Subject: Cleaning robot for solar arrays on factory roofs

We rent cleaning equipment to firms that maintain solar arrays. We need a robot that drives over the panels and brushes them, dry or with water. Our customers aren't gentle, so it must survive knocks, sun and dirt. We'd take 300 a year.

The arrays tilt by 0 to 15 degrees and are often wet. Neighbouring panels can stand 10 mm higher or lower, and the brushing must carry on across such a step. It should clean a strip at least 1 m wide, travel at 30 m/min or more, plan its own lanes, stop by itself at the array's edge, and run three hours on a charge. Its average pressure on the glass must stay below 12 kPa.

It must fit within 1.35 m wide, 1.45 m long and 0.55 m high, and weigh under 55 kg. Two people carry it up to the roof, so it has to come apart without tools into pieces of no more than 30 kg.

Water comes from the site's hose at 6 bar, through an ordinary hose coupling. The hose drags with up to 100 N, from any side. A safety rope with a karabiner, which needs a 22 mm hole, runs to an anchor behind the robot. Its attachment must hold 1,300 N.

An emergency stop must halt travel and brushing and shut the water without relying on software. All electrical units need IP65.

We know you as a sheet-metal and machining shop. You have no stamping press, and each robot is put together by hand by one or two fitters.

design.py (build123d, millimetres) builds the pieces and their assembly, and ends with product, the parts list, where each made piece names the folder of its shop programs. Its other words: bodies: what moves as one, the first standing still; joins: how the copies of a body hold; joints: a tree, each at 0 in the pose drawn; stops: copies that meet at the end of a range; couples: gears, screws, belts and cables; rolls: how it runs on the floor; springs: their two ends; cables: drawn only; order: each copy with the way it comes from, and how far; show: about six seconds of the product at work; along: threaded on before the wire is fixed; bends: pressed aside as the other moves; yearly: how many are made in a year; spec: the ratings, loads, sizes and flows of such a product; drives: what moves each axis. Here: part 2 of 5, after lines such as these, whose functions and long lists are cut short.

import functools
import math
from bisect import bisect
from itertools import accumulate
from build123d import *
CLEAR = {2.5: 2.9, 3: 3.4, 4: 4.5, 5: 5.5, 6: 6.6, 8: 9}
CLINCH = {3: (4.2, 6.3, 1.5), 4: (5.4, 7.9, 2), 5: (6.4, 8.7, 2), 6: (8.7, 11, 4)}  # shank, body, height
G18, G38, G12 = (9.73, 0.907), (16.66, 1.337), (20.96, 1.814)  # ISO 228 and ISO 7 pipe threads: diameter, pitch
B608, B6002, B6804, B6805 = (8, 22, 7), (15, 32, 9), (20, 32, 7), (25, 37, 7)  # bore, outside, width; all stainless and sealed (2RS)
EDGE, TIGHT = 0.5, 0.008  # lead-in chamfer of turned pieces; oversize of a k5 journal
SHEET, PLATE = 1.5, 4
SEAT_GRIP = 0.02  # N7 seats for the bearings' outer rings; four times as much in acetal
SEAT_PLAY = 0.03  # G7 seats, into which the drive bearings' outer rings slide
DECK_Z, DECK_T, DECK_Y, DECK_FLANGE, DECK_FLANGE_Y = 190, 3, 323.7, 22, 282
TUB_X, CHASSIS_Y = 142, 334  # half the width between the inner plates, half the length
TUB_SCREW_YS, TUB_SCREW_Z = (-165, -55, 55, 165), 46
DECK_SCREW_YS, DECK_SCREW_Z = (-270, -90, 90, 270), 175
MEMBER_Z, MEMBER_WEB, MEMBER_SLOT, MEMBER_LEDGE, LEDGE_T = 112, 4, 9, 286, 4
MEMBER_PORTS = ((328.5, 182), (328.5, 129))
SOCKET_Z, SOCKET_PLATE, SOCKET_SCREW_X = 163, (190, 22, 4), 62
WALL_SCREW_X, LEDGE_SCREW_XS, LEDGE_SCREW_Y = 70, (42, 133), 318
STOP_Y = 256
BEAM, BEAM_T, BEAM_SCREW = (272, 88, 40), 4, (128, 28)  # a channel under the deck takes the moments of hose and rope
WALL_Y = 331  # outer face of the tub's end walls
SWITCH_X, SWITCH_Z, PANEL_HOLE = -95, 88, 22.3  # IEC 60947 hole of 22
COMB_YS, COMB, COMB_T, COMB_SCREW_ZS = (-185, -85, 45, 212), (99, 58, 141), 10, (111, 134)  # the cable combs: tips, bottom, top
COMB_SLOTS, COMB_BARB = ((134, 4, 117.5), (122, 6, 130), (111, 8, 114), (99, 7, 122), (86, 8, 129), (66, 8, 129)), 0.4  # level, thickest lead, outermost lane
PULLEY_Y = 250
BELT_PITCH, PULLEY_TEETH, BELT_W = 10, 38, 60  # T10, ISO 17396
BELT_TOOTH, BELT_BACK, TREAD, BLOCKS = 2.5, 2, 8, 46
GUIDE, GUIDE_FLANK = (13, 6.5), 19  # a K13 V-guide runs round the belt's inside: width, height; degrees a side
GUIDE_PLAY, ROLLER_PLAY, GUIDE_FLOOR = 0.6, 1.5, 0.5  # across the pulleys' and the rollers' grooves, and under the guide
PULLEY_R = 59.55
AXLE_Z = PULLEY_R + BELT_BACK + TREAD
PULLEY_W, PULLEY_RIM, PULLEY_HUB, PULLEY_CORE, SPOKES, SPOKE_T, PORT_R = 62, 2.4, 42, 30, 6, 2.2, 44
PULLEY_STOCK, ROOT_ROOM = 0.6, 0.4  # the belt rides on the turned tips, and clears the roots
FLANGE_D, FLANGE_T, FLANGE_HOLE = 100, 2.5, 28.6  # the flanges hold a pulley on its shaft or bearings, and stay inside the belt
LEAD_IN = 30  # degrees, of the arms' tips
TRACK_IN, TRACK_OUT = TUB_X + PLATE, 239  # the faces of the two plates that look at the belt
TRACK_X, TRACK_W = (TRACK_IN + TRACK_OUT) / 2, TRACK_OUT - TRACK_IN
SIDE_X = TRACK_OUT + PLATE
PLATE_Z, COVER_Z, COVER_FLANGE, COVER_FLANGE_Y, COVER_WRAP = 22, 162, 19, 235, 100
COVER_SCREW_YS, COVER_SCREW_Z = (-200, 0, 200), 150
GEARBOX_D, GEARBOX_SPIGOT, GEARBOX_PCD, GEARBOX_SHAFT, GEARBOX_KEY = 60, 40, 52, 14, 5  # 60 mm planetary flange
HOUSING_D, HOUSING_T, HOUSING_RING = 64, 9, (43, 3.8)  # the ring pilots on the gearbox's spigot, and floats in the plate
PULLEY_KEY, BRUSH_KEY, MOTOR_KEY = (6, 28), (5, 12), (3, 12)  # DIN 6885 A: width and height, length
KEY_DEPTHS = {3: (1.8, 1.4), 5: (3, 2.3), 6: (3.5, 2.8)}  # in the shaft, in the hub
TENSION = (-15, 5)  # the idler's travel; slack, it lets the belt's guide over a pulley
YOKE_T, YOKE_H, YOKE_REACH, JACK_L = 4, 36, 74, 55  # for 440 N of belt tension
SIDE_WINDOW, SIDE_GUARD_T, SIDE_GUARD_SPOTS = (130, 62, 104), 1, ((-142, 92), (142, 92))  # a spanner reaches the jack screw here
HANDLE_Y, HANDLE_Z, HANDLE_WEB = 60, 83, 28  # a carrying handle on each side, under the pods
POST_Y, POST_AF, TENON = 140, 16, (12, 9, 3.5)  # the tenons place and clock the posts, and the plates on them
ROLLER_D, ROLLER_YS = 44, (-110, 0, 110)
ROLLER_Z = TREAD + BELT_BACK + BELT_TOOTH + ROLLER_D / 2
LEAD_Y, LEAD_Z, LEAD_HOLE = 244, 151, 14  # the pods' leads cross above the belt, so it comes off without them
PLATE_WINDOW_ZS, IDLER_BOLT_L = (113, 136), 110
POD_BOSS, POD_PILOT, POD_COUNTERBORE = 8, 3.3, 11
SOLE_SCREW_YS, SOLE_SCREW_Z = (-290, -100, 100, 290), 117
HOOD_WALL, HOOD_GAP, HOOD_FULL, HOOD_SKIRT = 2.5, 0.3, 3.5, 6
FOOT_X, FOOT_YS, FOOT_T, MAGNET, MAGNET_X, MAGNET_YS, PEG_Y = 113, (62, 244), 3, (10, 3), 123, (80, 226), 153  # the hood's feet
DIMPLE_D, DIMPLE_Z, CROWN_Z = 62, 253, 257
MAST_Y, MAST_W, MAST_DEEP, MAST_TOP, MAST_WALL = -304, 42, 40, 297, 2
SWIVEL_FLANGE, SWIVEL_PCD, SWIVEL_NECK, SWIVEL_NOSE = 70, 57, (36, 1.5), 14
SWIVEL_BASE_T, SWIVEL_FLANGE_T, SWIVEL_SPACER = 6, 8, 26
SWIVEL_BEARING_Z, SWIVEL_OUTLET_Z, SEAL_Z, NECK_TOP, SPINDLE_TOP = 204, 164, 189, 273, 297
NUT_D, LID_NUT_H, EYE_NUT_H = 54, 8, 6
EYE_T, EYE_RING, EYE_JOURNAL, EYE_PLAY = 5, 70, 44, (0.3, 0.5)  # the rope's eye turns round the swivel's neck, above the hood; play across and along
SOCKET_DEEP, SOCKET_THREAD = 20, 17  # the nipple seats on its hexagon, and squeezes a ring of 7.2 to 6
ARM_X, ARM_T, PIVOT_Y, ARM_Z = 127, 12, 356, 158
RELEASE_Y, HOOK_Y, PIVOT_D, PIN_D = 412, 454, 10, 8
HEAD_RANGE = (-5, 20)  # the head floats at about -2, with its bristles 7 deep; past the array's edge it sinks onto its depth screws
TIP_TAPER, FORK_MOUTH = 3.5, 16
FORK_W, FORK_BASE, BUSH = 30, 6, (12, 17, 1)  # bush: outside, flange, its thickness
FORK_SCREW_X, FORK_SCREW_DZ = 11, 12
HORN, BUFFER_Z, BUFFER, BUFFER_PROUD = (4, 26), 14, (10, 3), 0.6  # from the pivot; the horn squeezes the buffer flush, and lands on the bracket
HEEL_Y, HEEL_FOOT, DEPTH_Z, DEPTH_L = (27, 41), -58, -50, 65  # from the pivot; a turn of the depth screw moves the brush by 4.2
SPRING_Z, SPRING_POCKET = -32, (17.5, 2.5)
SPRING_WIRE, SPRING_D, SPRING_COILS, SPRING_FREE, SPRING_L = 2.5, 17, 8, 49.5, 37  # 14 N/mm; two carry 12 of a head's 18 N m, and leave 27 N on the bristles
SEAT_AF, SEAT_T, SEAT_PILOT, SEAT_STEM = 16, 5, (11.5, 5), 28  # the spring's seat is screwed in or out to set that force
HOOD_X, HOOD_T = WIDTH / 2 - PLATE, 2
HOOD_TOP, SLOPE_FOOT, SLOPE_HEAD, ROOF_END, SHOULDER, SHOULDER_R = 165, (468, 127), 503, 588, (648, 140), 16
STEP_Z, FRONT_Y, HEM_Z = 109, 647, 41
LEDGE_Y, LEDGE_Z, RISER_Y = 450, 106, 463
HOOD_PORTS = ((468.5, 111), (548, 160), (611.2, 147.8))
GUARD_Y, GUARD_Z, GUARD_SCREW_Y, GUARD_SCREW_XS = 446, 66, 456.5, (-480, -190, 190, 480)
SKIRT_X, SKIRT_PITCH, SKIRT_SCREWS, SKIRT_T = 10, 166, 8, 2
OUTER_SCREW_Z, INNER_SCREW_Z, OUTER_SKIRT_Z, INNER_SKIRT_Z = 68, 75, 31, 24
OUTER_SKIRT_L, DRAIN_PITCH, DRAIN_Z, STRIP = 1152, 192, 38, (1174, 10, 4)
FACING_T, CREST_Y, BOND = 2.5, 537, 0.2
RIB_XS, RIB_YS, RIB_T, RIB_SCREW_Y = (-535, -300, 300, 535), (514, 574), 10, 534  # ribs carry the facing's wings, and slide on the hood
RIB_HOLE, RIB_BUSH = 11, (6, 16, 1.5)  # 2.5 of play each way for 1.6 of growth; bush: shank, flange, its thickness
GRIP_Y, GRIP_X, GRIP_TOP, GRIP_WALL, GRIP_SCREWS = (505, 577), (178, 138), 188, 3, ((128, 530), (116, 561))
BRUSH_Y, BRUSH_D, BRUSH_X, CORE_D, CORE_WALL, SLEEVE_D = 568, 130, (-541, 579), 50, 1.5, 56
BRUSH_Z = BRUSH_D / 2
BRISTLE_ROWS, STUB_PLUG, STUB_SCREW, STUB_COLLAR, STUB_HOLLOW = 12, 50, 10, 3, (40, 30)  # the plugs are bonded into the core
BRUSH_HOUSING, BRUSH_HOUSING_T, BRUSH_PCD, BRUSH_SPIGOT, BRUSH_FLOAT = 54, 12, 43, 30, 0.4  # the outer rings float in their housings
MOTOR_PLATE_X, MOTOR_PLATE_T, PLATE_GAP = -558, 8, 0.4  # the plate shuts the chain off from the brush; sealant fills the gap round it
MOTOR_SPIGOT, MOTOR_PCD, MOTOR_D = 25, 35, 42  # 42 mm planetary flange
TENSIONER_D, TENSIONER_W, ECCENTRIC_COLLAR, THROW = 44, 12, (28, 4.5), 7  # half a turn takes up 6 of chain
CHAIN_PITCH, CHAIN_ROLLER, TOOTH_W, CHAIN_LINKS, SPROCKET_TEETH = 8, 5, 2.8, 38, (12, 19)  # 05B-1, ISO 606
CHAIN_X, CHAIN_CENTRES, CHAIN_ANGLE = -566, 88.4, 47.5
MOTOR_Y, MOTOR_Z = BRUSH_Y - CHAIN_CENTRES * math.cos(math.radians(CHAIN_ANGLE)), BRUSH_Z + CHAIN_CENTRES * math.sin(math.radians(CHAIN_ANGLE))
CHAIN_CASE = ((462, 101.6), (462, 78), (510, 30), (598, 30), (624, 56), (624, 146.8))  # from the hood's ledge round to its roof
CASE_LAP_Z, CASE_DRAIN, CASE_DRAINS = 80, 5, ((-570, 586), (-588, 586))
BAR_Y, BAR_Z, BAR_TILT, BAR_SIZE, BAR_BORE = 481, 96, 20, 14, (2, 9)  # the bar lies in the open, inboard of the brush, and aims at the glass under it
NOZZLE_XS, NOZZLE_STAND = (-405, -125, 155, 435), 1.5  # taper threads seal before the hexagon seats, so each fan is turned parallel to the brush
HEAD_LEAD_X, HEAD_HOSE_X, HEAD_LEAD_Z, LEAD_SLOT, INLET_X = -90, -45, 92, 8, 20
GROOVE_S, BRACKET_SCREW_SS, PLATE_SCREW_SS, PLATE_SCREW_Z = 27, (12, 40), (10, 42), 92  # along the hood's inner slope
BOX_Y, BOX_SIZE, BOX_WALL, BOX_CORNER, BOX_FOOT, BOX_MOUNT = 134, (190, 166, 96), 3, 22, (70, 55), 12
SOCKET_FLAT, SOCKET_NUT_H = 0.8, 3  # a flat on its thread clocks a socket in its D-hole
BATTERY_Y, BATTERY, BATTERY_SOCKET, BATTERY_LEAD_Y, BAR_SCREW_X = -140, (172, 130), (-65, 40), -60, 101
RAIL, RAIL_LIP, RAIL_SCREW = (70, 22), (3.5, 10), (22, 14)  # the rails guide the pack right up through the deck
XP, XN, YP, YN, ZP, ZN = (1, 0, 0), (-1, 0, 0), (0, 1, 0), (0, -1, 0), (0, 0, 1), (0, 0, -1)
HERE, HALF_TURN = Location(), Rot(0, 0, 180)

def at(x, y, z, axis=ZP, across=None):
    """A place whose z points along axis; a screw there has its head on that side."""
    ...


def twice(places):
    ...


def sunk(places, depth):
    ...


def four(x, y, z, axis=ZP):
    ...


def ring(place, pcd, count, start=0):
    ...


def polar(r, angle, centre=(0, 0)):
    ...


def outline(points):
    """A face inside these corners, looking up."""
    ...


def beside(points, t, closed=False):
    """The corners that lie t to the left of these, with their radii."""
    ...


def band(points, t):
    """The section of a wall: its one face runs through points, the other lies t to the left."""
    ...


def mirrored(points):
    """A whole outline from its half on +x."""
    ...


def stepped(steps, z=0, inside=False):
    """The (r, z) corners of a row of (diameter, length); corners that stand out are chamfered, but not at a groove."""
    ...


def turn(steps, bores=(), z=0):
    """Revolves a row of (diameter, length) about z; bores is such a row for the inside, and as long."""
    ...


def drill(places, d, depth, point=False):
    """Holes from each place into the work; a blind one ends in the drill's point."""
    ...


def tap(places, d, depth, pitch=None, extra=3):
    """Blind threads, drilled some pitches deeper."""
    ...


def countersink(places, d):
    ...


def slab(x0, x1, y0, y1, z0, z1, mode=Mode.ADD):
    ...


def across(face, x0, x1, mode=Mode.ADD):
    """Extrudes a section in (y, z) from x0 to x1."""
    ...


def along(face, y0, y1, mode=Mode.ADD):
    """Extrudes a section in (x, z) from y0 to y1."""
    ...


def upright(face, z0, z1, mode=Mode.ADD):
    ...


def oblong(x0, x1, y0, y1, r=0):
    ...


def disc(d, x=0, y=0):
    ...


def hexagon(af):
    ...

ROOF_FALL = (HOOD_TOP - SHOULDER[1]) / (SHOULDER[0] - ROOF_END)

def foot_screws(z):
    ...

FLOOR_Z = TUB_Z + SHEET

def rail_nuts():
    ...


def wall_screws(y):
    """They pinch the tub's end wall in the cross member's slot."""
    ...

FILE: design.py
def member_section():
    y, web, under = CHASSIS_Y, CHASSIS_Y - MEMBER_WEB, DECK_Z - DECK_T
    slot = [(WALL_Y - SHEET - 0.2, MEMBER_Z), (WALL_Y - SHEET - 0.2, MEMBER_Z + MEMBER_SLOT), (WALL_Y + 0.2, MEMBER_Z + MEMBER_SLOT), (WALL_Y + 0.2, MEMBER_Z)]
    with BuildSketch() as sketch:
        add(outline([*slot, (y, MEMBER_Z, 0.5), (y, DECK_Z, 2), (DECK_Y + 0.3, DECK_Z, 0.5), (DECK_Y + 0.3, under), (MEMBER_LEDGE, under, 0.5), (MEMBER_LEDGE, under - LEDGE_T, 0.5), (324, under - LEDGE_T, 1),
                     (324, 177.5, 3), (web, 177.5, 1), (web, 133.5, 1), (324, 133.5, 3), (324, 125.5, 2), (327, 123, 1), (327, MEMBER_Z, 0.5)]))
        with Locations(*MEMBER_PORTS):
            Circle(4.2 / 2, mode=Mode.SUBTRACT)
    return sketch.face()


def fork_screws():
    return [at(s * ARM_X + i * FORK_SCREW_X, CHASSIS_Y - MEMBER_WEB, ARM_Z + j * FORK_SCREW_DZ, YN) for s in (1, -1) for i in (-1, 1) for j in (-1, 1)]


def socket_screws(y):
    return [at(s * SOCKET_SCREW_X, y, SOCKET_Z, YP) for s in (-1, 1)]


def ledge_screws(z):
    return [at(s * x, LEDGE_SCREW_Y, z) for s in (-1, 1) for x in LEDGE_SCREW_XS]


def cross_member(mast):
    with BuildPart() as member:
        across(member_section(), -TUB_X, TUB_X)
        drill([at(s * TUB_X, y, z, (s, 0, 0)) for s in (-1, 1) for y, z in MEMBER_PORTS], 5, 15)
        drill(fork_screws(), CLEAR[4], MEMBER_WEB)
        drill(socket_screws(CHASSIS_Y), 4, MEMBER_WEB)
        drill([at(0, CHASSIS_Y, SOCKET_Z, YP)], 24, MEMBER_WEB)
        drill([HALF_TURN * p for p in foot_screws(DECK_Z - DECK_T)], 4, LEDGE_T)
        drill(ledge_screws(DECK_Z - DECK_T), 3, LEDGE_T)
        drill(wall_screws(CHASSIS_Y), CLEAR[3], CHASSIS_Y - WALL_Y)
        drill(wall_screws(WALL_Y - SHEET), 3, 3)
        if mast:
            drill([at(0, -MAST_Y, DECK_Z - DECK_T)], 28, LEDGE_T)
    return member.part


def make_front_cross_member():
    return cross_member(mast=True)


def make_rear_cross_member():
    return cross_member(mast=False)


def socket_neck(d, play=0):
    """A panel socket's thread with its flat, or the D-hole that takes it."""
    return disc(d + 2 * play) & oblong(-d, d, SOCKET_FLAT - d / 2 - play, d)


def d_holes(places, d, t):
    for place in places:
        extrude(place * socket_neck(d, 0.1), -t, dir=Plane(place).z_dir, mode=Mode.SUBTRACT)


def make_socket_plate():
    w, h, t = SOCKET_PLATE
    with BuildPart() as plate:
        along(oblong(-w / 2, w / 2, SOCKET_Z - h / 2, SOCKET_Z + h / 2, 3), CHASSIS_Y, CHASSIS_Y + t)
        drill(socket_screws(CHASSIS_Y + t), CLEAR[4], t)
        d_holes([at(0, CHASSIS_Y + t, SOCKET_Z, YP)], 16, t)
    return plate.part


def swivel_screws(z, axis=ZP):
    return ring(at(0, 0, z, axis), SWIVEL_PCD, 4, 45)


def deck_nuts():
    """In the flanges, and for the battery's bar."""
    return twice([at(TUB_X - DECK_T, y, DECK_SCREW_Z, XN) for y in DECK_SCREW_YS]) + [at(s * BAR_SCREW_X, BATTERY_Y, DECK_Z - DECK_T, ZN) for s in (-1, 1)]


HOOD_FEET = [Pos(0, 0, DECK_Z + FOOT_T / 2) * Rot(*turn) for turn in ((180, 0, 0), (0, 0, 180), (0, 0, 0), (0, 180, 0))]  # the hatch's right and left, then the tail's


def on_feet(ys, z):
    return [Pos(*tuple((foot * Pos(MAGNET_X, y)).position)[:2], z) for foot in HOOD_FEET for y in ys]


def make_deck():
    t, (wide, long) = DECK_T, (size / 2 + RAIL_LIP[0] + SHEET + 0.8 for size in BATTERY)
    with BuildPart() as deck:
        along(band(mirrored([(TUB_X, DECK_Z - DECK_FLANGE), (TUB_X, DECK_Z, 2 * t)]), t), -DECK_FLANGE_Y, DECK_FLANGE_Y)
        for s in (-1, 1):
            upright(oblong(0.5 - TUB_X, TUB_X - 0.5, s * DECK_FLANGE_Y, s * DECK_Y), DECK_Z - t, DECK_Z)
            for x in (-TUB_X, TUB_X):  # bend reliefs
                upright(oblong(x - 2 * t - 3, x + 2 * t + 3, s * DECK_FLANGE_Y, s * (DECK_FLANGE_Y + 3), 1.4), DECK_Z - t, DECK_Z, Mode.SUBTRACT)
        upright(oblong(-wide, wide, BATTERY_Y - long, BATTERY_Y + long, 8), DECK_Z - t, DECK_Z, Mode.SUBTRACT)
        upright(oblong(BATTERY_SOCKET[0] - 15, BATTERY_SOCKET[0] + 15, BATTERY_Y, BATTERY_LEAD_Y + 8, 6), DECK_Z - t, DECK_Z, Mode.SUBTRACT)  # for the pack's leads
        upright(oblong(-108, 108, BOX_Y - BOX_SIZE[1] / 2 - 4, BOX_Y + BOX_SIZE[1] / 2 + 8, 6), DECK_Z - t, DECK_Z, Mode.SUBTRACT)  # the control box is unplugged and lifted out here
        drill([at(0, 0, DECK_Z)], 26.4, t)
        drill(swivel_screws(DECK_Z) + four(*BEAM_SCREW, DECK_Z), CLEAR[5], t)
        drill(twice(foot_screws(DECK_Z)), CLEAR[4], t)
        drill([at(0, y, DECK_Z) for y in (MAST_Y, STOP_Y)], PANEL_HOLE, t)
        drill(deck_nuts(), CLINCH[4][0], t)
        drill(on_feet(MAGNET_YS, DECK_Z), MAGNET[0] + 0.2, t)
        drill(on_feet([PEG_Y], DECK_Z), 4, t)
        drill(twice(ledge_screws(DECK_Z)), CLEAR[3], t)
        countersink(twice(ledge_screws(DECK_Z)), 3)
    return deck.part


def make_deck_beam():
    (long, wide, deep), t, top = BEAM, BEAM_T, DECK_Z - DECK_T
    with BuildPart() as beam:
        across(band(mirrored([(wide / 2, top - deep), (wide / 2, top, 2 * t)]), t), -long / 2, long / 2)
        drill([at(0, 0, top)], 26.4, t)
        drill(swivel_screws(top) + four(*BEAM_SCREW, top), CLINCH[5][0], t)
    return beam.part


def make_battery_rail():
    (long, foot), (flare, lip), high = RAIL, RAIL_LIP, DECK_Z - 1 - FLOOR_Z
    with BuildPart() as rail:
        across(band([(flare, high), (0, high - lip, 2 * SHEET), (0, 0, 2 * SHEET), (foot, 0)], SHEET), -long / 2, long / 2)
        drill(rail_nuts(), CLINCH[4][0], SHEET)
    return rail.part


def make_battery_bar():
    """Slides out from under its thumb screws once they are eased."""
    r = CLEAR[4] / 2
    with BuildPart() as bar:
        upright(oblong(-BAR_SCREW_X - 9, BAR_SCREW_X + 9, -10, 10, 3), 0, DECK_T)
        for s in (-1, 1):
            upright(oblong(s * BAR_SCREW_X - r, s * BAR_SCREW_X + r, -r, 20, r), 0, DECK_T, Mode.SUBTRACT)
    return bar.part


def make_cable_comb():
    """Stands on an inner plate; leads and hoses snap past the barbs into its slots."""
    tip, bottom, top = COMB
    with BuildPart() as comb:
        along(oblong(tip, TUB_X, bottom, top, 1), -COMB_T / 2, COMB_T / 2)
        for z, d, lane in COMB_SLOTS:
            half, neck = d / 2 + 0.3, d / 2 - COMB_BARB
            side = [(tip, half), (tip + 1.5, neck), (tip + 2.5, half), (lane + half, half, half)]
            along(outline([*((x, z + h, *r) for x, h, *r in side), *((x, z - h, *r) for x, h, *r in side[::-1])]), -COMB_T / 2, COMB_T / 2, Mode.SUBTRACT)
        drill([at(TUB_X, 0, z, XP) for z in COMB_SCREW_ZS], POD_PILOT, 13, point=True)
    return comb.part


# ---------------------------------------------------------------- track unit

COVER_R = COVER_Z - AXLE_Z


def on_plate(x, spots, axis=XP):
    return [at(x, y, z, axis) for y, z in spots]


ROLLER_SPOTS = [(y, ROLLER_Z) for y in ROLLER_YS]
POST_SPOTS = [(s * POST_Y, AXLE_Z) for s in (1, -1)]
COVER_SPOTS = [(y, COVER_SCREW_Z) for y in COVER_SCREW_YS]
TUB_SPOTS = [(y, TUB_SCREW_Z) for y in TUB_SCREW_YS]
DECK_SPOTS = [(y, DECK_SCREW_Z) for y in DECK_SCREW_YS]
MEMBER_SPOTS = [(s * y, z) for s in (1, -1) for y, z in MEMBER_PORTS]
COMB_SPOTS = [(y, z) for y in COMB_YS for z in COMB_SCREW_ZS]
HANDLE_SPOTS = [(s * HANDLE_Y, HANDLE_Z) for s in (-1, 1)]
GEARBOX_SPOTS, HOUSING_SPOTS = ([polar(GEARBOX_PCD / 2, start + 90 * k, (-PULLEY_Y, AXLE_Z)) for k in range(4)] for start in (45, 0))


def tenon(play=0):
    w, h = TENON[0] / 2 + play, TENON[1] / 2 + play
    return oblong(-w, w, -h, h, 2)


def track_holes(x, outside):
    """What both plates have: holes for the drive, posts, rollers, cover and leads, and the idler's slot. The outer plate lets go of the leads upward."""
    face, tube = x + PLATE, LEAD_HOLE / 2 + 0.1
    drill(on_plate(face, [(-PULLEY_Y, AXLE_Z)]), HOUSING_RING[0] + 0.5, PLATE)
    for spot in POST_SPOTS:
        across(Pos(*spot) * Rot(0, 0, 90) * tenon(0.1), x, face, Mode.SUBTRACT)
    drill(on_plate(face, ROLLER_SPOTS + COVER_SPOTS), CLEAR[4], PLATE)
    countersink(on_plate(face if outside else x, ROLLER_SPOTS + COVER_SPOTS, XP if outside else XN), 4)
    for y in (-LEAD_Y, LEAD_Y):
        across(oblong(y - tube, y + tube, LEAD_Z - tube, DECK_Z, tube) if outside else disc(2 * tube, y, LEAD_Z), x, face, Mode.SUBTRACT)
    r = CLEAR[6] / 2
    across(oblong(PULLEY_Y + TENSION[0] - r, PULLEY_Y + TENSION[1] + r, AXLE_Z - r, AXLE_Z + r, r), x, face, Mode.SUBTRACT)


def make_inner_plate():
    """A closed wall between the harness and the belt."""
    end = CHASSIS_Y + 2
    with BuildPart() as plate:
        across(outline(mirrored([(end - 34, PLATE_Z, 10), (end, PLATE_Z + 34, 10), (end, DECK_Z, 3)])), TUB_X, TRACK_IN)
        track_holes(TUB_X, outside=False)
        drill(on_plate(TRACK_IN, GEARBOX_SPOTS + MEMBER_SPOTS), CLEAR[5], PLATE)
        drill(on_plate(TRACK_IN, TUB_SPOTS + DECK_SPOTS), CLEAR[4] + 0.3, PLATE)
        drill(on_plate(TRACK_IN, [(s * y, z) for s in (-1, 1) for y, z in COMB_SPOTS]), CLEAR[4] + 0.3, PLATE)  # for either side's combs
    return plate.part


def make_outer_plate():
    end, near, far = PULLEY_Y + COVER_R, HANDLE_Y - HANDLE_WEB / 2, HANDLE_Y + HANDLE_WEB / 2
    with BuildPart() as plate:
        across(outline(mirrored([(end - 36, PLATE_Z, 20), (end, PLATE_Z + 30, 20), (end, COVER_Z, COVER_R)])), TRACK_OUT, SIDE_X)
        track_holes(TRACK_OUT, outside=True)
        drill(on_plate(SIDE_X, HOUSING_SPOTS), CLEAR[5], PLATE)
        drill(on_plate(SIDE_X, [*SIDE_GUARD_SPOTS, *((y, SOLE_SCREW_Z) for y in SOLE_SCREW_YS)]), 4, PLATE)
        drill(on_plate(SIDE_X, TUB_SPOTS), 10, PLATE)  # for the driver
        drill(on_plate(SIDE_X, HANDLE_SPOTS), CLINCH[6][0], PLATE)
        for y0, y1 in ((-SIDE_WINDOW[0], -far), (-near, near), (far, SIDE_WINDOW[0])):
            across(oblong(y0, y1, *SIDE_WINDOW[1:], 8), TRACK_OUT, SIDE_X, Mode.SUBTRACT)
        for y0, y1 in ((-272, -120), (-80, 80), (120, 272)):
            across(oblong(y0, y1, *PLATE_WINDOW_ZS, 6), TRACK_OUT, SIDE_X, Mode.SUBTRACT)  # behind the pods
    return plate.part


def make_side_guard():
    """Keeps fingers out of the outer plate's windows."""
    (y, z0, z1), (ear, high) = SIDE_WINDOW, SIDE_GUARD_SPOTS[-1]
    with BuildPart() as guard:
        across(outline(mirrored([(y + 3, z0 - 5, 3), (y + 3, high - 12, 3), (ear + 8, high - 12, 3), (ear + 8, z1 + 5, 3)])), SIDE_X, SIDE_X + SIDE_GUARD_T)
        drill(on_plate(SIDE_X + SIDE_GUARD_T, SIDE_GUARD_SPOTS), CLEAR[4], SIDE_GUARD_T)
        drill(on_plate(SIDE_X + SIDE_GUARD_T, HANDLE_SPOTS), CLEAR[6], SIDE_GUARD_T)
    return guard.part


def cover_nuts():
    return on_plate(TRACK_IN + SHEET, COVER_SPOTS) + on_plate(TRACK_OUT - SHEET, COVER_SPOTS, XN)


def make_track_cover():
    t, x0, x1 = SHEET, TRACK_IN, TRACK_OUT
    with BuildPart() as cover:
        along(band([(x1, COVER_Z - COVER_FLANGE), (x1, COVER_Z, 2 * t), (x0, COVER_Z, 2 * t), (x0, COVER_Z - COVER_FLANGE)], t), -COVER_FLANGE_Y, COVER_FLANGE_Y)
        for s in (-1, 1):
            upright(oblong(x0 + 0.5, x1 - 0.5, s * COVER_FLANGE_Y, s * PULLEY_Y), COVER_Z - t, COVER_Z)
            revolve(Plane.XZ.offset(-s * PULLEY_Y) * oblong(x0 + 0.5, x1 - 0.5, COVER_Z - t, COVER_Z), Axis((0, s * PULLEY_Y, AXLE_Z), (-s, 0, 0)), COVER_WRAP)
            for x in (x0, x1):  # bend reliefs
                upright(oblong(x - 2 * t - 2, x + 2 * t + 2, s * COVER_FLANGE_Y, s * (COVER_FLANGE_Y + 2), 0.9), COVER_Z - t, COVER_Z, Mode.SUBTRACT)
        drill(cover_nuts(), CLINCH[4][0], t)
    return cover.part


def pulley_ports(z, axis=ZP):
    return ring(at(0, 0, z, axis), 2 * PORT_R, SPOKES)


@functools.cache
def pulley_section(stock=0):
    """The extruded pulley: T10 teeth with stock on their tips, rim, spokes, hub and screw ports."""
    root = PULLEY_R - BELT_TOOTH - ROOT_ROOM
    with BuildSketch() as sketch:
        Circle(PULLEY_R + stock)
        Circle(root - PULLEY_RIM, mode=Mode.SUBTRACT)
        with PolarLocations(0, PULLEY_TEETH, 90):
            add(outline([(root, -2.1, 0.6), (root + 4, -4), (root + 4, 4), (root, 2.1, 0.6)]), mode=Mode.SUBTRACT)
        with PolarLocations(root / 2 - 0.5, SPOKES):
            Rectangle(root - 1, SPOKE_T)
        Circle(PULLEY_HUB / 2)
        with PolarLocations(PORT_R, SPOKES):
            Circle(4.2)
            Circle(3.3 / 2, mode=Mode.SUBTRACT)
        Circle(PULLEY_CORE / 2, mode=Mode.SUBTRACT)
    return sketch.face()


def keyway(key, bore, length):
    """Cuts a hub for its key, on +x."""
    slab(0, bore / 2 + KEY_DEPTHS[key[0]][1], -key[0] / 2, key[0] / 2, 0, length, Mode.SUBTRACT)


def keyseat(key, z):
    w, long = key
    return oblong(-w / 2, w / 2, z - long / 2, z + long / 2, w / 2)


def sunk_key(key, shaft, z, mode=Mode.ADD):
    """A parallel key in its seat, on +x."""
    floor = shaft / 2 - KEY_DEPTHS[key[0]][0]
    across(keyseat(key, z), floor, floor + key[0], mode)


PULLEY_BORE = [(B6002[1] - SEAT_GRIP, PULLEY_W)]
GUIDE_LEAN = math.tan(math.radians(GUIDE_FLANK))
PULLEY_GROOVE = (GUIDE[0] + GUIDE_PLAY, GUIDE[1] + GUIDE_FLOOR)  # width, depth; it opens the rim between the spokes, and grit falls through
ROLLER_GROOVE = (round(GUIDE[0] - 2 * BELT_TOOTH * GUIDE_LEAN + ROLLER_PLAY, 1), GUIDE[1] - BELT_TOOTH + GUIDE_FLOOR)


def vee(r, middle, wide, deep):
    """The (r, z) section of the belt's guide or of its groove, wide at the radius r; it runs on a little beyond r."""
    return outline([(r + rise, middle + s * (wide / 2 + rise * GUIDE_LEAN)) for rise, s in ((0.5, -1), (0.5, 1), (-deep, 1), (-deep, -1))])


def pulley(keyed):
    with BuildPart() as wheel:
        upright(pulley_section(), 0, PULLEY_W)
        revolve(Plane.XZ * outline([(0, 0), *stepped(PULLEY_BORE, inside=True), (0, PULLEY_W)]), Axis.Z, mode=Mode.SUBTRACT)
        revolve(Plane.XZ * vee(PULLEY_R, PULLEY_W / 2, *PULLEY_GROOVE), Axis.Z, mode=Mode.SUBTRACT)
        drill(pulley_ports(PULLEY_W) + pulley_ports(0, ZN), 4, 12)
        if keyed:
            keyway(PULLEY_KEY, B6002[1], PULLEY_W)
    return wheel.part


def make_drive_pulley():
    return pulley(keyed=True)


def make_idler_pulley():
    return pulley(keyed=False)


def lead_run(depth):
    return depth / math.tan(math.radians(LEAD_IN))


def make_pulley_flange():
    with BuildPart() as flange:
        upright(disc(FLANGE_D), 0, FLANGE_T)
        drill([at(0, 0, FLANGE_T)], FLANGE_HOLE, FLANGE_T)
        drill(ring(at(0, 0, FLANGE_T), 64, SPOKES, 30), 20, FLANGE_T)
        drill(pulley_ports(FLANGE_T), CLEAR[4], FLANGE_T)
    return flange.part


def turned(steps, bores=(), z=0):
    with BuildPart() as piece:
        turn(steps, bores, z)
    return piece.part


SHAFT_L = TRACK_W - 2 * (HOUSING_T - B6805[2])
SHAFT_STEP = (SHAFT_L - PULLEY_W) / 2 - B6805[2]
DRIVE_SHAFT = ([(B6805[0] + TIGHT, B6805[2]), (28, SHAFT_STEP), (B6002[1] - SEAT_GRIP - 0.03, PULLEY_W), (28, SHAFT_STEP), (B6805[0] + TIGHT, B6805[2])], [(GEARBOX_SHAFT + 0.1, 44), (19, SHAFT_L - 44)])  # the gearbox's shaft floats in it, and passes torque only
PULLEY_KEY_AT = (PULLEY_KEY, B6002[1], 55)
DRIVE_HOUSING = ([HOUSING_RING, (HOUSING_D, HOUSING_T)], [(GEARBOX_SPIGOT + 0.03, HOUSING_RING[1]), (33, HOUSING_T - B6805[2]), (B6805[1] + SEAT_PLAY, B6805[2])], -HOUSING_RING[1])
IDLER_L = TRACK_W - 2 * YOKE_T
IDLER_COLLAR = PULLEY_W - 2 * B6002[2]
IDLER_AXLE = ([(B6002[0] + TIGHT, (IDLER_L - IDLER_COLLAR) / 2), (20, IDLER_COLLAR), (B6002[0] + TIGHT, (IDLER_L - IDLER_COLLAR) / 2)], [(CLEAR[6], IDLER_L)])
ROLLER_W = BELT_W - 4
ROLLER_COLLAR = ROLLER_W - 2 * B608[2]
SUPPORT_ROLLER = ([(ROLLER_D, ROLLER_W)], [(B608[1] - 4 * SEAT_GRIP, B608[2]), (18, ROLLER_COLLAR), (B608[1] - 4 * SEAT_GRIP, B608[2])])
ROLLER_AXLE = ([(B608[0] + TIGHT, (TRACK_W - ROLLER_COLLAR) / 2), (12, ROLLER_COLLAR), (B608[0] + TIGHT, (TRACK_W - ROLLER_COLLAR) / 2)],)
END_THREAD = {4: 10, 6: 18}


def make_drive_shaft():
    with BuildPart() as shaft:
        turn(*DRIVE_SHAFT)
        slab(0, GEARBOX_SHAFT / 2 + 2.3, -GEARBOX_KEY / 2, GEARBOX_KEY / 2, 0, DRIVE_SHAFT[1][0][1] + 1, Mode.SUBTRACT)
        sunk_key(*PULLEY_KEY_AT, Mode.SUBTRACT)
    return shaft.part


def make_drive_housing():
    """The gearbox's screws pass the inner housing; the outer one lines up on the shaft, and is screwed to its plate last."""
    with BuildPart() as housing:
        turn(*DRIVE_HOUSING)
        drill(ring(at(0, 0, HOUSING_T), GEARBOX_PCD, 4, 45), CLEAR[5], HOUSING_T)
        drill(ring(at(0, 0, HOUSING_T), GEARBOX_PCD, 4), 5, HOUSING_T)
    return housing.part


def make_idler_axle():
    """One bolt through it clamps the idler, from outside."""
    return turned(*IDLER_AXLE)


def make_roller_axle():
    with BuildPart() as axle:
        turn(*ROLLER_AXLE)
        tap([at(0, 0, 0, ZN), at(0, 0, TRACK_W)], 4, END_THREAD[4])
    return axle.part


def make_support_roller():
    with BuildPart() as roller:
        turn(*SUPPORT_ROLLER)
        revolve(Plane.XZ * vee(ROLLER_D / 2, ROLLER_W / 2, *ROLLER_GROOVE), Axis.Z, mode=Mode.SUBTRACT)
    return roller.part


def make_track_post():
    with BuildPart() as post:
        upright(hexagon(POST_AF), 0, TRACK_W)
        upright(tenon(), -TENON[2], TRACK_W + TENON[2])
        tap([at(0, 0, -TENON[2], ZN), at(0, 0, TRACK_W + TENON[2])], 6, END_THREAD[6])
        drill([at(0, POST_AF / 2, TRACK_W / 2, YP)], 6, POST_AF)
    return post.part


def make_tension_yoke():
    t, web, tip = YOKE_T, PULLEY_Y - YOKE_REACH - YOKE_T, PULLEY_Y + 12
    with BuildPart() as yoke:
        upright(band([(TRACK_IN, tip), (TRACK_IN, web, 2 * t), (TRACK_OUT, web, 2 * t), (TRACK_OUT, tip)], t), AXLE_Z - YOKE_H / 2, AXLE_Z + YOKE_H / 2)
        drill([at(TRACK_OUT, PULLEY_Y, AXLE_Z, XP)], CLEAR[6], TRACK_W)
    return yoke.part


# ---------------------------------------------------------------- arms

SLOPE = Vector(SLOPE_HEAD - SLOPE_FOOT[0], HOOD_TOP - SLOPE_FOOT[1]).normalized()
SLOPE_OUT = (0, -SLOPE.Y, SLOPE.X)
PIVOT_GAP, HEAD_GAP = ARM_T + 2 * BUSH[2] + 0.4, ARM_T + 0.6
ARM_TIP, FORK_FACE = HOOK_Y - PIVOT_Y + 10, CHASSIS_Y + FORK_BASE - PIVOT_Y  # from the pivot
SPRING_Y = FORK_FACE - SPRING_POCKET[1]
FORK_POCKETS = ((BUFFER_Z, BUFFER[0] + 0.5, BUFFER[1] - BUFFER_PROUD), (SPRING_Z, *SPRING_POCKET))  # height over the pivot, diameter, depth


def on_slope(s, out=0):
    """A point (y, z) so far up the hood's inner slope, and so far outside it."""
    return SLOPE_FOOT[0] + SLOPE.X * s - SLOPE.Y * out, SLOPE_FOOT[1] + SLOPE.Y * s + SLOPE.X * out

def pivot_fork_section():
    y, base = CHASSIS_Y, CHASSIS_Y + FORK_BASE
    return outline([(y, ARM_Z + HEEL_FOOT), (base, ARM_Z + HEEL_FOOT, 1), (base, ARM_Z - 20, 8), (PIVOT_Y + 11, ARM_Z - 9, 9), (PIVOT_Y + 11, ARM_Z + 9, 9), (base, ARM_Z + 20, 8), (base, ARM_Z + 30, 1), (y, ARM_Z + 30)])


def make_pivot_bracket():
    with BuildPart() as bracket:
        across(pivot_fork_section(), -FORK_W / 2, FORK_W / 2)
        slab(-PIVOT_GAP / 2, PIVOT_GAP / 2, CHASSIS_Y + FORK_BASE, PIVOT_Y + 20, ARM_Z - 40, ARM_Z + 40, Mode.SUBTRACT)
        drill([at(FORK_W / 2, PIVOT_Y, ARM_Z, XP)], PIVOT_D, FORK_W)
        for z, d, deep in FORK_POCKETS:
            drill([at(0, PIVOT_Y + FORK_FACE, ARM_Z + z, YP)], d, deep)
        tap([at(i * FORK_SCREW_X, CHASSIS_Y, ARM_Z + j * FORK_SCREW_DZ, YN) for i in (-1, 1) for j in (-1, 1)], 4, 9)
    return bracket.part


@functools.cache
def arm_blank():
    """Drawn about its pivot. The horn's flat back lands on the bracket at the top of the swing; the heel carries the spring's seat and the depth screw."""
    reach, (near, far) = HOOK_Y - PIVOT_Y, HEEL_Y
    foot, top = (tuple(Vector(FORK_FACE, high).rotate(Axis.Z, -HEAD_RANGE[1]))[:2] for high in HORN)
    slot = PIN_D / 2 + 0.1
    fork = [(ARM_TIP, -10, 1), (ARM_TIP, -FORK_MOUTH / 2), (reach + 2, -slot), (reach - slot - 0.5, -slot, slot), (reach - slot - 0.5, slot, slot), (reach + 2, slot), (ARM_TIP, FORK_MOUTH / 2), (ARM_TIP, 10, 1)]
    heel = [(near, -12, 8), (near, HEEL_FOOT, 2), (far, HEEL_FOOT, 2), (far, -10, 4)]
    with BuildPart() as arm:
        across(outline([(*top, 1.5), (*foot, 6), (-11, -12, 10), *heel, *fork, (12, 10, 8), (4, top[1] - 2, 2)]), -ARM_T / 2, ARM_T / 2)
        drill([at(ARM_T / 2, 0, 0, XP)], BUSH[0], ARM_T)
        drill([at(ARM_T / 2, RELEASE_Y - PIVOT_Y, 0, XP)], PIN_D, ARM_T)
        drill([at(0, far, z, YP) for z in (SPRING_Z, DEPTH_Z)], 6, far - near)
    return arm.part


def make_brush_arm():
    blank = arm_blank()
    with BuildPart() as arm:
        add(blank)
        for s in (-1, 1):
            upright(outline([(s * ARM_T / 2, ARM_TIP - lead_run(TIP_TAPER)), (s * ARM_T / 2, ARM_TIP), (s * (ARM_T / 2 - TIP_TAPER), ARM_TIP)]), -12, 12, Mode.SUBTRACT)
    return arm.part


PIVOT_PIN = ([(PIVOT_D - 0.04, 2.5), (8, 1.1), (PIVOT_D - 0.04, FORK_W + 0.2), (12, 22)], (), -FORK_W - 3.8)


RELEASE_THREAD = 8
RELEASE_PIN = ([(6, RELEASE_THREAD), (4.6, 2), (PIN_D - 0.04, FORK_W - 2), (12, 20)], (), -FORK_W - RELEASE_THREAD)


def make_release_pin():
    return turned(*RELEASE_PIN)


def make_pivot_pin():
    return turned(*PIVOT_PIN)


SPRING_SEAT = ([SEAT_PILOT, (19, SEAT_T), (4.6, 2), (6, SEAT_STEM - 2)], (), -SEAT_PILOT[1])


def make_spring_seat():
    with BuildPart() as seat:
        turn(*SPRING_SEAT)
        upright(hexagon(SEAT_AF), -SEAT_PILOT[1], SEAT_T + SEAT_STEM, Mode.INTERSECT)
    return seat.part


def make_balance_spring():
    with BuildPart() as spring:
        upright(disc(SPRING_D), 0, SPRING_L)
        drill([at(0, 0, SPRING_L)], SPRING_D - 2 * SPRING_WIRE, SPRING_L)
    return spring.part


BRACKET_AT = at(0, *SLOPE_FOOT, SLOPE_OUT)  # the head bracket is drawn standing on its base


def on_bracket(y, z):
    p = (BRACKET_AT.inverse() * Pos(0, y, z)).position
    return p.Y, p.Z


HEAD_PINS = {PIN_D: on_bracket(RELEASE_Y, ARM_Z), PIN_D - 0.03: on_bracket(HOOK_Y, ARM_Z)}  # the hook pin is pressed in


def head_fork_section():
    nose = RELEASE_Y - 9.5
    return outline([(3, 0), (49, 0), (49, FORK_BASE, 1), (*on_bracket(nose, ARM_Z + 9.5), 9), (*on_bracket(nose, ARM_Z - 9), 9), (3, FORK_BASE, 7)])


def make_head_bracket():
    with BuildPart() as bracket:
        across(head_fork_section(), -FORK_W / 2, FORK_W / 2)
        slab(-HEAD_GAP / 2, HEAD_GAP / 2, -60, 60, FORK_BASE, 90, Mode.SUBTRACT)
        for d, spot in HEAD_PINS.items():
            drill([at(FORK_W / 2, *spot, XP)], d, FORK_W)
        drill([at(0, s, FORK_BASE) for s in BRACKET_SCREW_SS], CLEAR[5], FORK_BASE)
    return bracket.part


# ---------------------------------------------------------------- brush head

PLATE_MID = MOTOR_PLATE_X + MOTOR_PLATE_T / 2
SKIRT_XS = [SKIRT_X + SKIRT_PITCH * (k - (SKIRT_SCREWS - 1) / 2) for k in range(SKIRT_SCREWS)]
MOTOR_AT = at(MOTOR_PLATE_X + MOTOR_PLATE_T, MOTOR_Y, MOTOR_Z, XN, (0, SLOPE.X, SLOPE.Y))
BAR_AT = Pos(0, BAR_Y, BAR_Z) * Rot(BAR_TILT, 0, 0)  # the spray bar is drawn about the middle of its underside


def on_bar(y, z, *radius):
    return *tuple((BAR_AT * Pos(0, y, z)).position)[1:], *radius


def hood_section():
    t, step = HOOD_T, SHOULDER[0] - FRONT_Y
    roof = [(*on_slope(-1.5), 0), (SLOPE_HEAD, HOOD_TOP, 3), (ROOF_END, HOOD_TOP, 20), (*SHOULDER, SHOULDER_R), (SHOULDER[0], STEP_Z, 0)]
    front = [(FRONT_Y, STEP_Z - step), (FRONT_Y, HEM_Z, 0.9), (FRONT_Y - t, HEM_Z, 0.9), (FRONT_Y - t, STEP_Z), (SHOULDER[0] - t, STEP_Z + step)]
    inner = [*beside(roof, -t)[-2:0:-1], on_slope(0.5, -t)]
    rail = [(inner[-1][0], 112), (RISER_Y + 3, LEDGE_Z - 4, 1), (LEDGE_Y, LEDGE_Z - 4, 0.5), (LEDGE_Y, LEDGE_Z, 0.5), (RISER_Y, LEDGE_Z), (RISER_Y, 118, 1), (roof[0][0], 118, 0.5)]
    with BuildSketch() as sketch:
        add(outline([*roof, *front, *inner, *rail]))
        with Locations(on_slope(GROOVE_S, -0.1)):
            Circle(3.2)
        add(outline([on_slope(GROOVE_S + s, out) for s, out in ((-5, 0), (5, 0), (5, 5), (-5, 5))]), mode=Mode.SUBTRACT)
        with Locations(on_slope(GROOVE_S)):
            Circle(1.1, mode=Mode.SUBTRACT)
        with Locations(polar(3.2, 67, HOOD_PORTS[2])):  # the neck that ties this port to the roof
            Circle(3)
        with Locations(*HOOD_PORTS):
            Circle(4.5)
            Circle(4.2 / 2, mode=Mode.SUBTRACT)
    return sketch.face()


def plate_screws(depth=0):
    """The three screws through the hood into the motor plate's edge."""
    return sunk([*(at(PLATE_MID, *on_slope(s), SLOPE_OUT) for s in PLATE_SCREW_SS), at(PLATE_MID, FRONT_Y, PLATE_SCREW_Z, YP)], depth)


def bracket_nuts():
    return [at(side * ARM_X, *on_slope(s, -HOOD_T), tuple(-v for v in SLOPE_OUT)) for side in (1, -1) for s in BRACKET_SCREW_SS]


def grip_screws():
    return [at(s * x, y, HOOD_TOP - HOOD_T, ZN) for x, y in GRIP_SCREWS for s in (-1, 1)]


def rib_screws():
    return [at(x, RIB_SCREW_Y, HOOD_TOP - HOOD_T, ZN) for x in RIB_XS]


def outer_screws():
    return [at(x, FRONT_Y, OUTER_SCREW_Z, YP) for x in SKIRT_XS]


def inner_screws():
    return [at(x, GUARD_Y, INNER_SCREW_Z, YN) for x in SKIRT_XS]


def guard_screws(z):
    return [at(x, GUARD_SCREW_Y, z) for x in GUARD_SCREW_XS]


def make_brush_hood():
    with BuildPart() as hood:
        across(hood_section(), -HOOD_X, HOOD_X)
        drill([at(s * HOOD_X, y, z, (s, 0, 0)) for s in (-1, 1) for y, z in HOOD_PORTS], 5, 15)
        drill(plate_screws() + outer_screws() + grip_screws(), CLEAR[4], HOOD_T)
        drill(bracket_nuts(), CLINCH[5][0], HOOD_T)
        drill(rib_screws(), RIB_HOLE, HOOD_T)
        drill(guard_screws(LEDGE_Z), 4, 4)
    return hood.part


def housing_screws(x, axis):
    return [at(x, *polar(BRUSH_PCD / 2, 90 + 120 * k, (BRUSH_Y, BRUSH_Z)), axis) for k in range(3)]


def make_end_plate():
    crest = (CREST_Y, HOOD_TOP + ROOF_FALL * (ROOF_END - CREST_Y), 12)
    with BuildPart() as plate:
        across(outline([(GUARD_Y, GUARD_Z - 4, 3), (GUARD_Y, LEDGE_Z + SHEET, 3), (*on_slope(-4), 3), (SLOPE_HEAD + 0.5, HOOD_TOP), crest, (*SHOULDER, SHOULDER_R), (SHOULDER[0], STEP_Z), (FRONT_Y, HEM_Z, 2), (600, 30, 20), (506, 30, 20)]), 0, PLATE)
        drill(on_plate(PLATE, HOOD_PORTS), CLEAR[5], PLATE)
        drill(on_plate(PLATE, [on_bar(*BAR_BORE)]), 6.2, PLATE)
        drill(on_plate(PLATE, [(BRUSH_Y, BRUSH_Z)]), BRUSH_SPIGOT + 0.2, PLATE)
        drill(housing_screws(PLATE, XP), CLEAR[4], PLATE)
    return plate.part


def case_screws(depth=0):
    return [at(PLATE_MID, BRUSH_Y + s * 18, CHAIN_CASE[2][1] - depth, ZN) for s in (-1, 1)]


def partition_section():
    """All of the hood's section that the chain's cover closes, less the spray bar and the screw ports; a tab reaches the hood's outer wall."""
    wall, under, half, (ledge, *floor, (leg, _)) = FRONT_Y - HOOD_T, HOOD_T + PLATE_GAP, BAR_SIZE / 2 + PLATE_GAP, CHAIN_CASE
    slope = [on_slope(s, -HOOD_T - deep) for s, deep in ((1, 0), (GROOVE_S - 4, 0), (GROOVE_S - 2, 1.7), (GROOVE_S + 2, 1.7), (GROOVE_S + 4, 0), (49.5, 0))]
    roof = beside([(SLOPE_HEAD + 1.5, HOOD_TOP), (ROOF_END, HOOD_TOP, 20), (leg + 4, HOOD_TOP - ROOF_FALL * (leg + 4 - ROOF_END))], -under)
    tab = [(roof[-1][0], PLATE_SCREW_Z + 10, 3), (wall, PLATE_SCREW_Z + 10), (wall, CASE_LAP_Z + 2), (leg, CASE_LAP_Z + 2)]
    bar = [on_bar(-half, 8), on_bar(-half, -PLATE_GAP), on_bar(half, -PLATE_GAP), on_bar(half, BAR_SIZE + PLATE_GAP, 4), on_bar(-2, BAR_SIZE + PLATE_GAP)]
    rail = [(HOOD_PORTS[0][0] + 5, HOOD_PORTS[0][1] + 2), (slope[0][0], HOOD_PORTS[0][1] + 5.5)]
    with BuildSketch() as sketch:
        add(outline([*slope, *roof, *tab, *((y, z, 3) for y, z in floor[::-1]), ledge, *bar, *rail]))
        for port, lean in zip(HOOD_PORTS[1:], (0, math.degrees(math.atan(ROOF_FALL)))):
            r = 4.5 + PLATE_GAP
            add(Pos(*port) * Rot(0, 0, -lean) * oblong(-r, r, -r, 3 * r, r), mode=Mode.SUBTRACT)
    return sketch.face()


def make_motor_plate():
    x0, x1 = MOTOR_PLATE_X, MOTOR_PLATE_X + MOTOR_PLATE_T
    section = partition_section()
    with BuildPart() as plate:
        across(section, x0, x1)
        drill(on_plate(x1, [(MOTOR_Y, MOTOR_Z)]), MOTOR_SPIGOT + 0.2, MOTOR_PLATE_T)
        drill(ring(MOTOR_AT * Pos(0, 0, MOTOR_PLATE_T), MOTOR_PCD, 4), CLEAR[4], MOTOR_PLATE_T)
        drill([tensioner_place() * Pos(THROW, 0, 0)], 6, MOTOR_PLATE_T)
        drill(on_plate(x1, [(BRUSH_Y, BRUSH_Z)]), 22, MOTOR_PLATE_T)
        tap(plate_screws(HOOD_T) + case_screws(), 4, 9, extra=2)
    return plate.part


def make_chain_cover():
    """Laps round the motor plate's lower edge; its outer leg goes on up to the roof, against the plate's face."""
    (leg, top), floor, last = CHAIN_CASE[-1], CHAIN_CASE[2][1], len(CHAIN_CASE) - 1
    with BuildPart() as cover:
        across(band([(y, z, SHEET * (0 < k < last)) for k, (y, z) in enumerate(CHAIN_CASE)], -SHEET), 0.3 - HOOD_X, PLATE_MID + 6.5)
        along(oblong(MOTOR_PLATE_X - 0.3, PLATE_MID + 10, CASE_LAP_Z, top + 3, 1), leg, leg + SHEET, Mode.SUBTRACT)
        drill(case_screws(SHEET), CLEAR[4], SHEET)
        drill([at(x, y, floor) for x, y in CASE_DRAINS], CASE_DRAIN, SHEET)
    return cover.part


def make_inner_guard():
    top = LEDGE_Z + SHEET
    with BuildPart() as guard:
        across(band([(RISER_Y - 0.3, top), (GUARD_Y, top, 2 * SHEET), (GUARD_Y, GUARD_Z)], SHEET), 0.3 - HOOD_X, HOOD_X - 0.3)
        drill(guard_screws(top) + inner_screws(), CLEAR[4], SHEET)
        drill([at(x, GUARD_Y, HEAD_LEAD_Z, YN) for x in (HEAD_LEAD_X, HEAD_HOSE_X)], LEAD_HOLE, SHEET)
        slab(HEAD_LEAD_X - LEAD_SLOT / 2, HEAD_LEAD_X + LEAD_SLOT / 2, GUARD_Y, GUARD_Y + SHEET, GUARD_Z, HEAD_LEAD_Z, Mode.SUBTRACT)  # the motor's lead is laid in from below, and the skirt closes the slot
    return guard.part


def skirt_holes(t, z=0):
    return [at(x, z, t) for x in SKIRT_XS]


def make_outer_skirt():
    """Drawn flat about its row of screws; the ends of its hem are cut back and flare."""
    hem, low, half = HEM_Z - OUTER_SCREW_Z, OUTER_SKIRT_Z - OUTER_SCREW_Z, OUTER_SKIRT_L / 2
    side = [(half, low), (half - 10, hem - 2), (half - 10, hem + 1), (STRIP[0] / 2, hem + 1), (STRIP[0] / 2, 8)]
    with BuildPart() as skirt:
        upright(Pos(SKIRT_X, 0) * outline(mirrored(side)), 0, SKIRT_T)
        drill(skirt_holes(SKIRT_T), CLEAR[4], SKIRT_T)
        drill([at(k * DRAIN_PITCH, DRAIN_Z - OUTER_SCREW_Z, SKIRT_T) for k in range(-2, 3)], 7, SKIRT_T)
    return skirt.part


def make_inner_skirt():
    with BuildPart() as skirt:
        upright(oblong(0.5 - HOOD_X, HOOD_X - 0.5, INNER_SKIRT_Z - INNER_SCREW_Z, 8, 1), 0, SKIRT_T)
        drill(skirt_holes(SKIRT_T), CLEAR[4], SKIRT_T)
    return skirt.part


def make_clamp_strip():
    long, wide, t = STRIP
    with BuildPart() as strip:
        upright(oblong(SKIRT_X - long / 2, SKIRT_X + long / 2, -wide / 2, wide / 2, 1), 0, t)
        drill(skirt_holes(t), 4, t)
    return strip.part


def bar_section():
    y0, z0, y1, z1 = -BAR_SIZE / 2, 0, BAR_SIZE / 2, BAR_SIZE
    with BuildSketch() as sketch:
        add(outline([(y0, z0, 0.5), (y1, z0, 0.5), (y1, z1, 4), (y0 + 4, z1, 2), (y0, z1 - 5, 2)]))
        with Locations(BAR_BORE):
            Circle(2.5, mode=Mode.SUBTRACT)
    return sketch.face()


def bar_ports(xs):
    return [at(x, 0, 0, ZN) for x in xs]


def make_spray_bar():
    with BuildPart() as bar:
        across(bar_section(), -HOOD_X, HOOD_X)
        drill([at(s * HOOD_X, *BAR_BORE, (s, 0, 0)) for s in (-1, 1)], 6, 22)
        tap(bar_ports((*NOZZLE_XS, INLET_X)), G18[0], 6.2, G18[1], extra=2)
    return bar.part


BRUSH_L = BRUSH_X[1] - BRUSH_X[0]
BRUSH_SEAT = HOOD_X - BRUSH_HOUSING_T  # where a bearing's inner face stands
SPROCKET_SEAT, SPROCKET_X = 17, CHAIN_X + TOOTH_W / 2
STUB_ROOT = [(CORE_D - 2 * CORE_WALL - 0.2, STUB_PLUG), (CORE_D - 1, STUB_COLLAR)]
IDLE_STUB = [*STUB_ROOT, (20, BRUSH_SEAT - BRUSH_X[1] - STUB_COLLAR), (B6002[0] + TIGHT, B6002[2])]
DRIVE_STUB = [*STUB_ROOT, (20, BRUSH_X[0] - SPROCKET_X - STUB_COLLAR), (SPROCKET_SEAT - 0.03, BRUSH_SEAT + SPROCKET_X), (B6002[0] + TIGHT, B6002[2])]
BEARING_HOUSING = ([(BRUSH_SPIGOT, PLATE), (BRUSH_HOUSING, BRUSH_HOUSING_T)], [(0, PLATE + 1), (26, BRUSH_HOUSING_T - B6002[2] - BRUSH_FLOAT - 1), (B6002[1] + 0.04, B6002[2] + BRUSH_FLOAT)], -PLATE)
SPROCKET_HUBS, SPROCKET_L, SET_SCREW_Z = {12: (20, 8, MOTOR_KEY), 19: (32, SPROCKET_SEAT, BRUSH_KEY)}, 14, 10
BRUSH_KEY_AT = (BRUSH_KEY, SPROCKET_SEAT, BRUSH_X[0] - SPROCKET_X + 8)


def radial(r, z):
    return [at(s * r, 0, z, (s, 0, 0)) for s in (-1, 1)]


def core_screws(r):
    return radial(r, STUB_SCREW) + radial(r, BRUSH_L - STUB_SCREW)


def make_brush_core():
    with BuildPart() as core:
        with BuildSketch():
            Circle(CORE_D / 2)
            Circle(CORE_D / 2 - CORE_WALL, mode=Mode.SUBTRACT)
        extrude(amount=BRUSH_L)
        drill(core_screws(CORE_D / 2), CLEAR[5], CORE_WALL + 1)
    return core.part


def stub_sizes(steps):
    return steps, [STUB_HOLLOW, (0, sum(length for _, length in steps) - STUB_HOLLOW[1])], -STUB_PLUG


def stub(steps, key=None):
    with BuildPart() as piece:
        turn(*stub_sizes(steps))
        tap(radial(STUB_ROOT[0][0] / 2, -STUB_SCREW), 5, 13)
        if key:
            sunk_key(*key, Mode.SUBTRACT)
    return piece.part


def make_idle_stub():
    return stub(IDLE_STUB)


def make_drive_stub():
    return stub(DRIVE_STUB, BRUSH_KEY_AT)


def make_brush_housing():
    with BuildPart() as housing:
        turn(*BEARING_HOUSING)
        drill(ring(at(0, 0, BRUSH_HOUSING_T), BRUSH_PCD, 3), 4, BRUSH_HOUSING_T)
    return housing.part


def pitch_radius(teeth):
    return CHAIN_PITCH / 2 / math.sin(math.pi / teeth)


def sprocket_blank(teeth):
    hub, bore, _ = SPROCKET_HUBS[teeth]
    return [(round(2 * pitch_radius(teeth) + 4, 1), TOOTH_W), (hub, SPROCKET_L - TOOTH_W)], [(bore, SPROCKET_L)]


def sprocket_gap(teeth):
    """One tooth gap: the roller's seat between two flanks."""
    seat, r = CHAIN_ROLLER / 2 + 0.1, pitch_radius(teeth)
    return [(r + 3, -(3 + 2 * seat) * math.tan(math.pi / 6), 0), (r - 2 * seat, 0, seat), (r + 3, (3 + 2 * seat) * math.tan(math.pi / 6), 0)]


def sprocket(teeth):
    hub, bore, key = SPROCKET_HUBS[teeth]
    with BuildPart() as wheel:
        turn(*sprocket_blank(teeth))
        with BuildSketch():
            with PolarLocations(0, teeth):
                add(outline(sprocket_gap(teeth)))
        extrude(amount=TOOTH_W, mode=Mode.SUBTRACT)
        drill([at(hub / 2, 0, SET_SCREW_Z, XP)], 4, hub / 2 - 2)
        keyway(key, bore, SPROCKET_L)
    return wheel.part


def make_motor_sprocket():
    return sprocket(SPROCKET_TEETH[0])


def make_brush_sprocket():
    return sprocket(SPROCKET_TEETH[1])


CHAIN_PLATE, CHAIN_RUN = 3.5, 11  # half the height of a link; links in the taut run
ECCENTRIC_HUB, ECCENTRIC_L = ([ECCENTRIC_COLLAR, (B6805[0] + TIGHT, B6805[2] + EDGE)],), ECCENTRIC_COLLAR[1] + B6805[2] + EDGE
GUIDE_LIP = ECCENTRIC_COLLAR[1] - 0.5  # the lip runs between the motor plate and the bearing, and keeps the ring under the chain
TENSIONER_RING = ([(TENSIONER_D, TENSIONER_W)], [(34, GUIDE_LIP), (B6805[1] - 4 * SEAT_GRIP, TENSIONER_W - GUIDE_LIP)])


def chain_layout():
    """With the brush's sprocket at the origin and the motor's on +x: the chain's pins, how far the motor's sprocket is turned, and the tensioner's centre on the slack run."""
    small, large = (pitch_radius(n) for n in SPROCKET_TEETH)
    first = [Vector(*polar(large, 180 - 360 * k / SPROCKET_TEETH[1])) for k in range(-6, 6)]
    span = Vector(CHAIN_CENTRES, 0) - first[-1]
    turned = math.degrees(math.atan2(span.Y, span.X) + math.acos(((CHAIN_RUN * CHAIN_PITCH) ** 2 - span.length ** 2 - small ** 2) / (2 * span.length * small))) - 90
    last = [Vector(*polar(small, turned + 360 * k / SPROCKET_TEETH[0], (CHAIN_CENTRES, 0))) for k in range(3, -4, -1)]
    taut = [first[-1] + (last[0] - first[-1]) * k / CHAIN_RUN for k in range(1, CHAIN_RUN)]
    chord, links = first[0] - last[-1], CHAIN_LINKS - CHAIN_RUN - len(first) - len(last) + 2
    near, far, base = links // 2, (links - 1) // 2, chord.length / CHAIN_PITCH - 1  # one link lies on the guide, between two legs
    kink = lambda leg, other: math.degrees(math.acos((leg ** 2 + base ** 2 - other ** 2) / (2 * leg * base)))
    inward, outward = (chord.normalized().rotate(Axis.Z, angle) * CHAIN_PITCH for angle in (-kink(near, far), kink(far, near)))
    slack = [*(last[-1] + inward * k for k in range(1, near + 1)), *(first[0] - outward * k for k in range(far, 0, -1))]
    centre = (slack[near - 1] + slack[near]) / 2 + chord.normalized().rotate(Axis.Z, 90) * math.sqrt((TENSIONER_D / 2 + CHAIN_PLATE) ** 2 - CHAIN_PITCH ** 2 / 4)
    return [(p.X, p.Y) for p in (*first, *taut, *last, *slack)], turned, centre


def tensioner_place():
    return at(MOTOR_PLATE_X, BRUSH_Y, BRUSH_Z, XN, (0, *polar(-1, -CHAIN_ANGLE))) * Pos(chain_layout()[2])


def make_chain_eccentric():
    """Set from below with the cover off, and clamped by its bolt."""
    with BuildPart() as hub:
        turn(*ECCENTRIC_HUB)
        drill([at(THROW, 0, ECCENTRIC_L)], CLEAR[6], ECCENTRIC_L)
    return hub.part


def make_chain_guide():
    """Rolls with the chain, on a sealed bearing."""
    return turned(*TENSIONER_RING)


# ---------------------------------------------------------------- water swivel

HOUSING_Z = DECK_Z + SWIVEL_BASE_T
BEARING_TOP = SWIVEL_BEARING_Z + 2 * B6804[2] + SWIVEL_SPACER
LID_SEAT = DIMPLE_Z - HOOD_WALL
NOSE_Z, CLIP_Z = SEAL_Z - 5, SWIVEL_BEARING_Z - 1.3
SWIVEL_BASE = ([(26, DECK_Z - SWIVEL_OUTLET_Z), (SWIVEL_FLANGE, SWIVEL_BASE_T), (B6804[1] - 0.05, SWIVEL_BEARING_Z - HOUSING_Z)],
               [(G38[0], 10), (15.25, 3), (SWIVEL_NOSE, HOUSING_Z + 2 - SWIVEL_OUTLET_Z - 13), (28, SWIVEL_BEARING_Z - HOUSING_Z - 2)], SWIVEL_OUTLET_Z)
SWIVEL_HOUSING = ([(SWIVEL_FLANGE, SWIVEL_FLANGE_T), (44, LID_SEAT - HOUSING_Z - SWIVEL_FLANGE_T), (SWIVEL_NECK[0] - 2.4, 3), (SWIVEL_NECK[0], NECK_TOP - LID_SEAT - 3)],
                  [(B6804[1] - SEAT_GRIP, BEARING_TOP - HOUSING_Z), (25, NECK_TOP - BEARING_TOP)], HOUSING_Z)
SPINDLE = ([(SWIVEL_NOSE - 0.08, SEAL_Z - 1.35 - NOSE_Z), (11, 2.7), (SWIVEL_NOSE - 0.08, CLIP_Z - 2 - SEAL_Z - 1.35), (B6804[0] + TIGHT, 2), (19, 1.3), (B6804[0] + TIGHT, BEARING_TOP - SWIVEL_BEARING_Z),
            (23.5, NECK_TOP + 1 - BEARING_TOP), (30, SPINDLE_TOP - NECK_TOP - 1)], [(7, SPINDLE_TOP - SOCKET_DEEP - NOSE_Z), (19.25, SOCKET_DEEP - SOCKET_THREAD), (G12[0], SOCKET_THREAD)], NOSE_Z)
SPACER = ([(23.5, SWIVEL_SPACER)], [(B6804[0] + 0.1, SWIVEL_SPACER)])
LID_NUT = ([(NUT_D, LID_NUT_H)], [(SWIVEL_NECK[0], LID_NUT_H)])  # its rim is knurled
EYE_Z, EYE_NUT_L = DIMPLE_Z + LID_NUT_H, EYE_T + EYE_PLAY[1] + EYE_NUT_H
EYE_NUT = ([(EYE_JOURNAL, EYE_NUT_L - EYE_NUT_H), (NUT_D, EYE_NUT_H)], [(SWIVEL_NECK[0], EYE_NUT_L)])
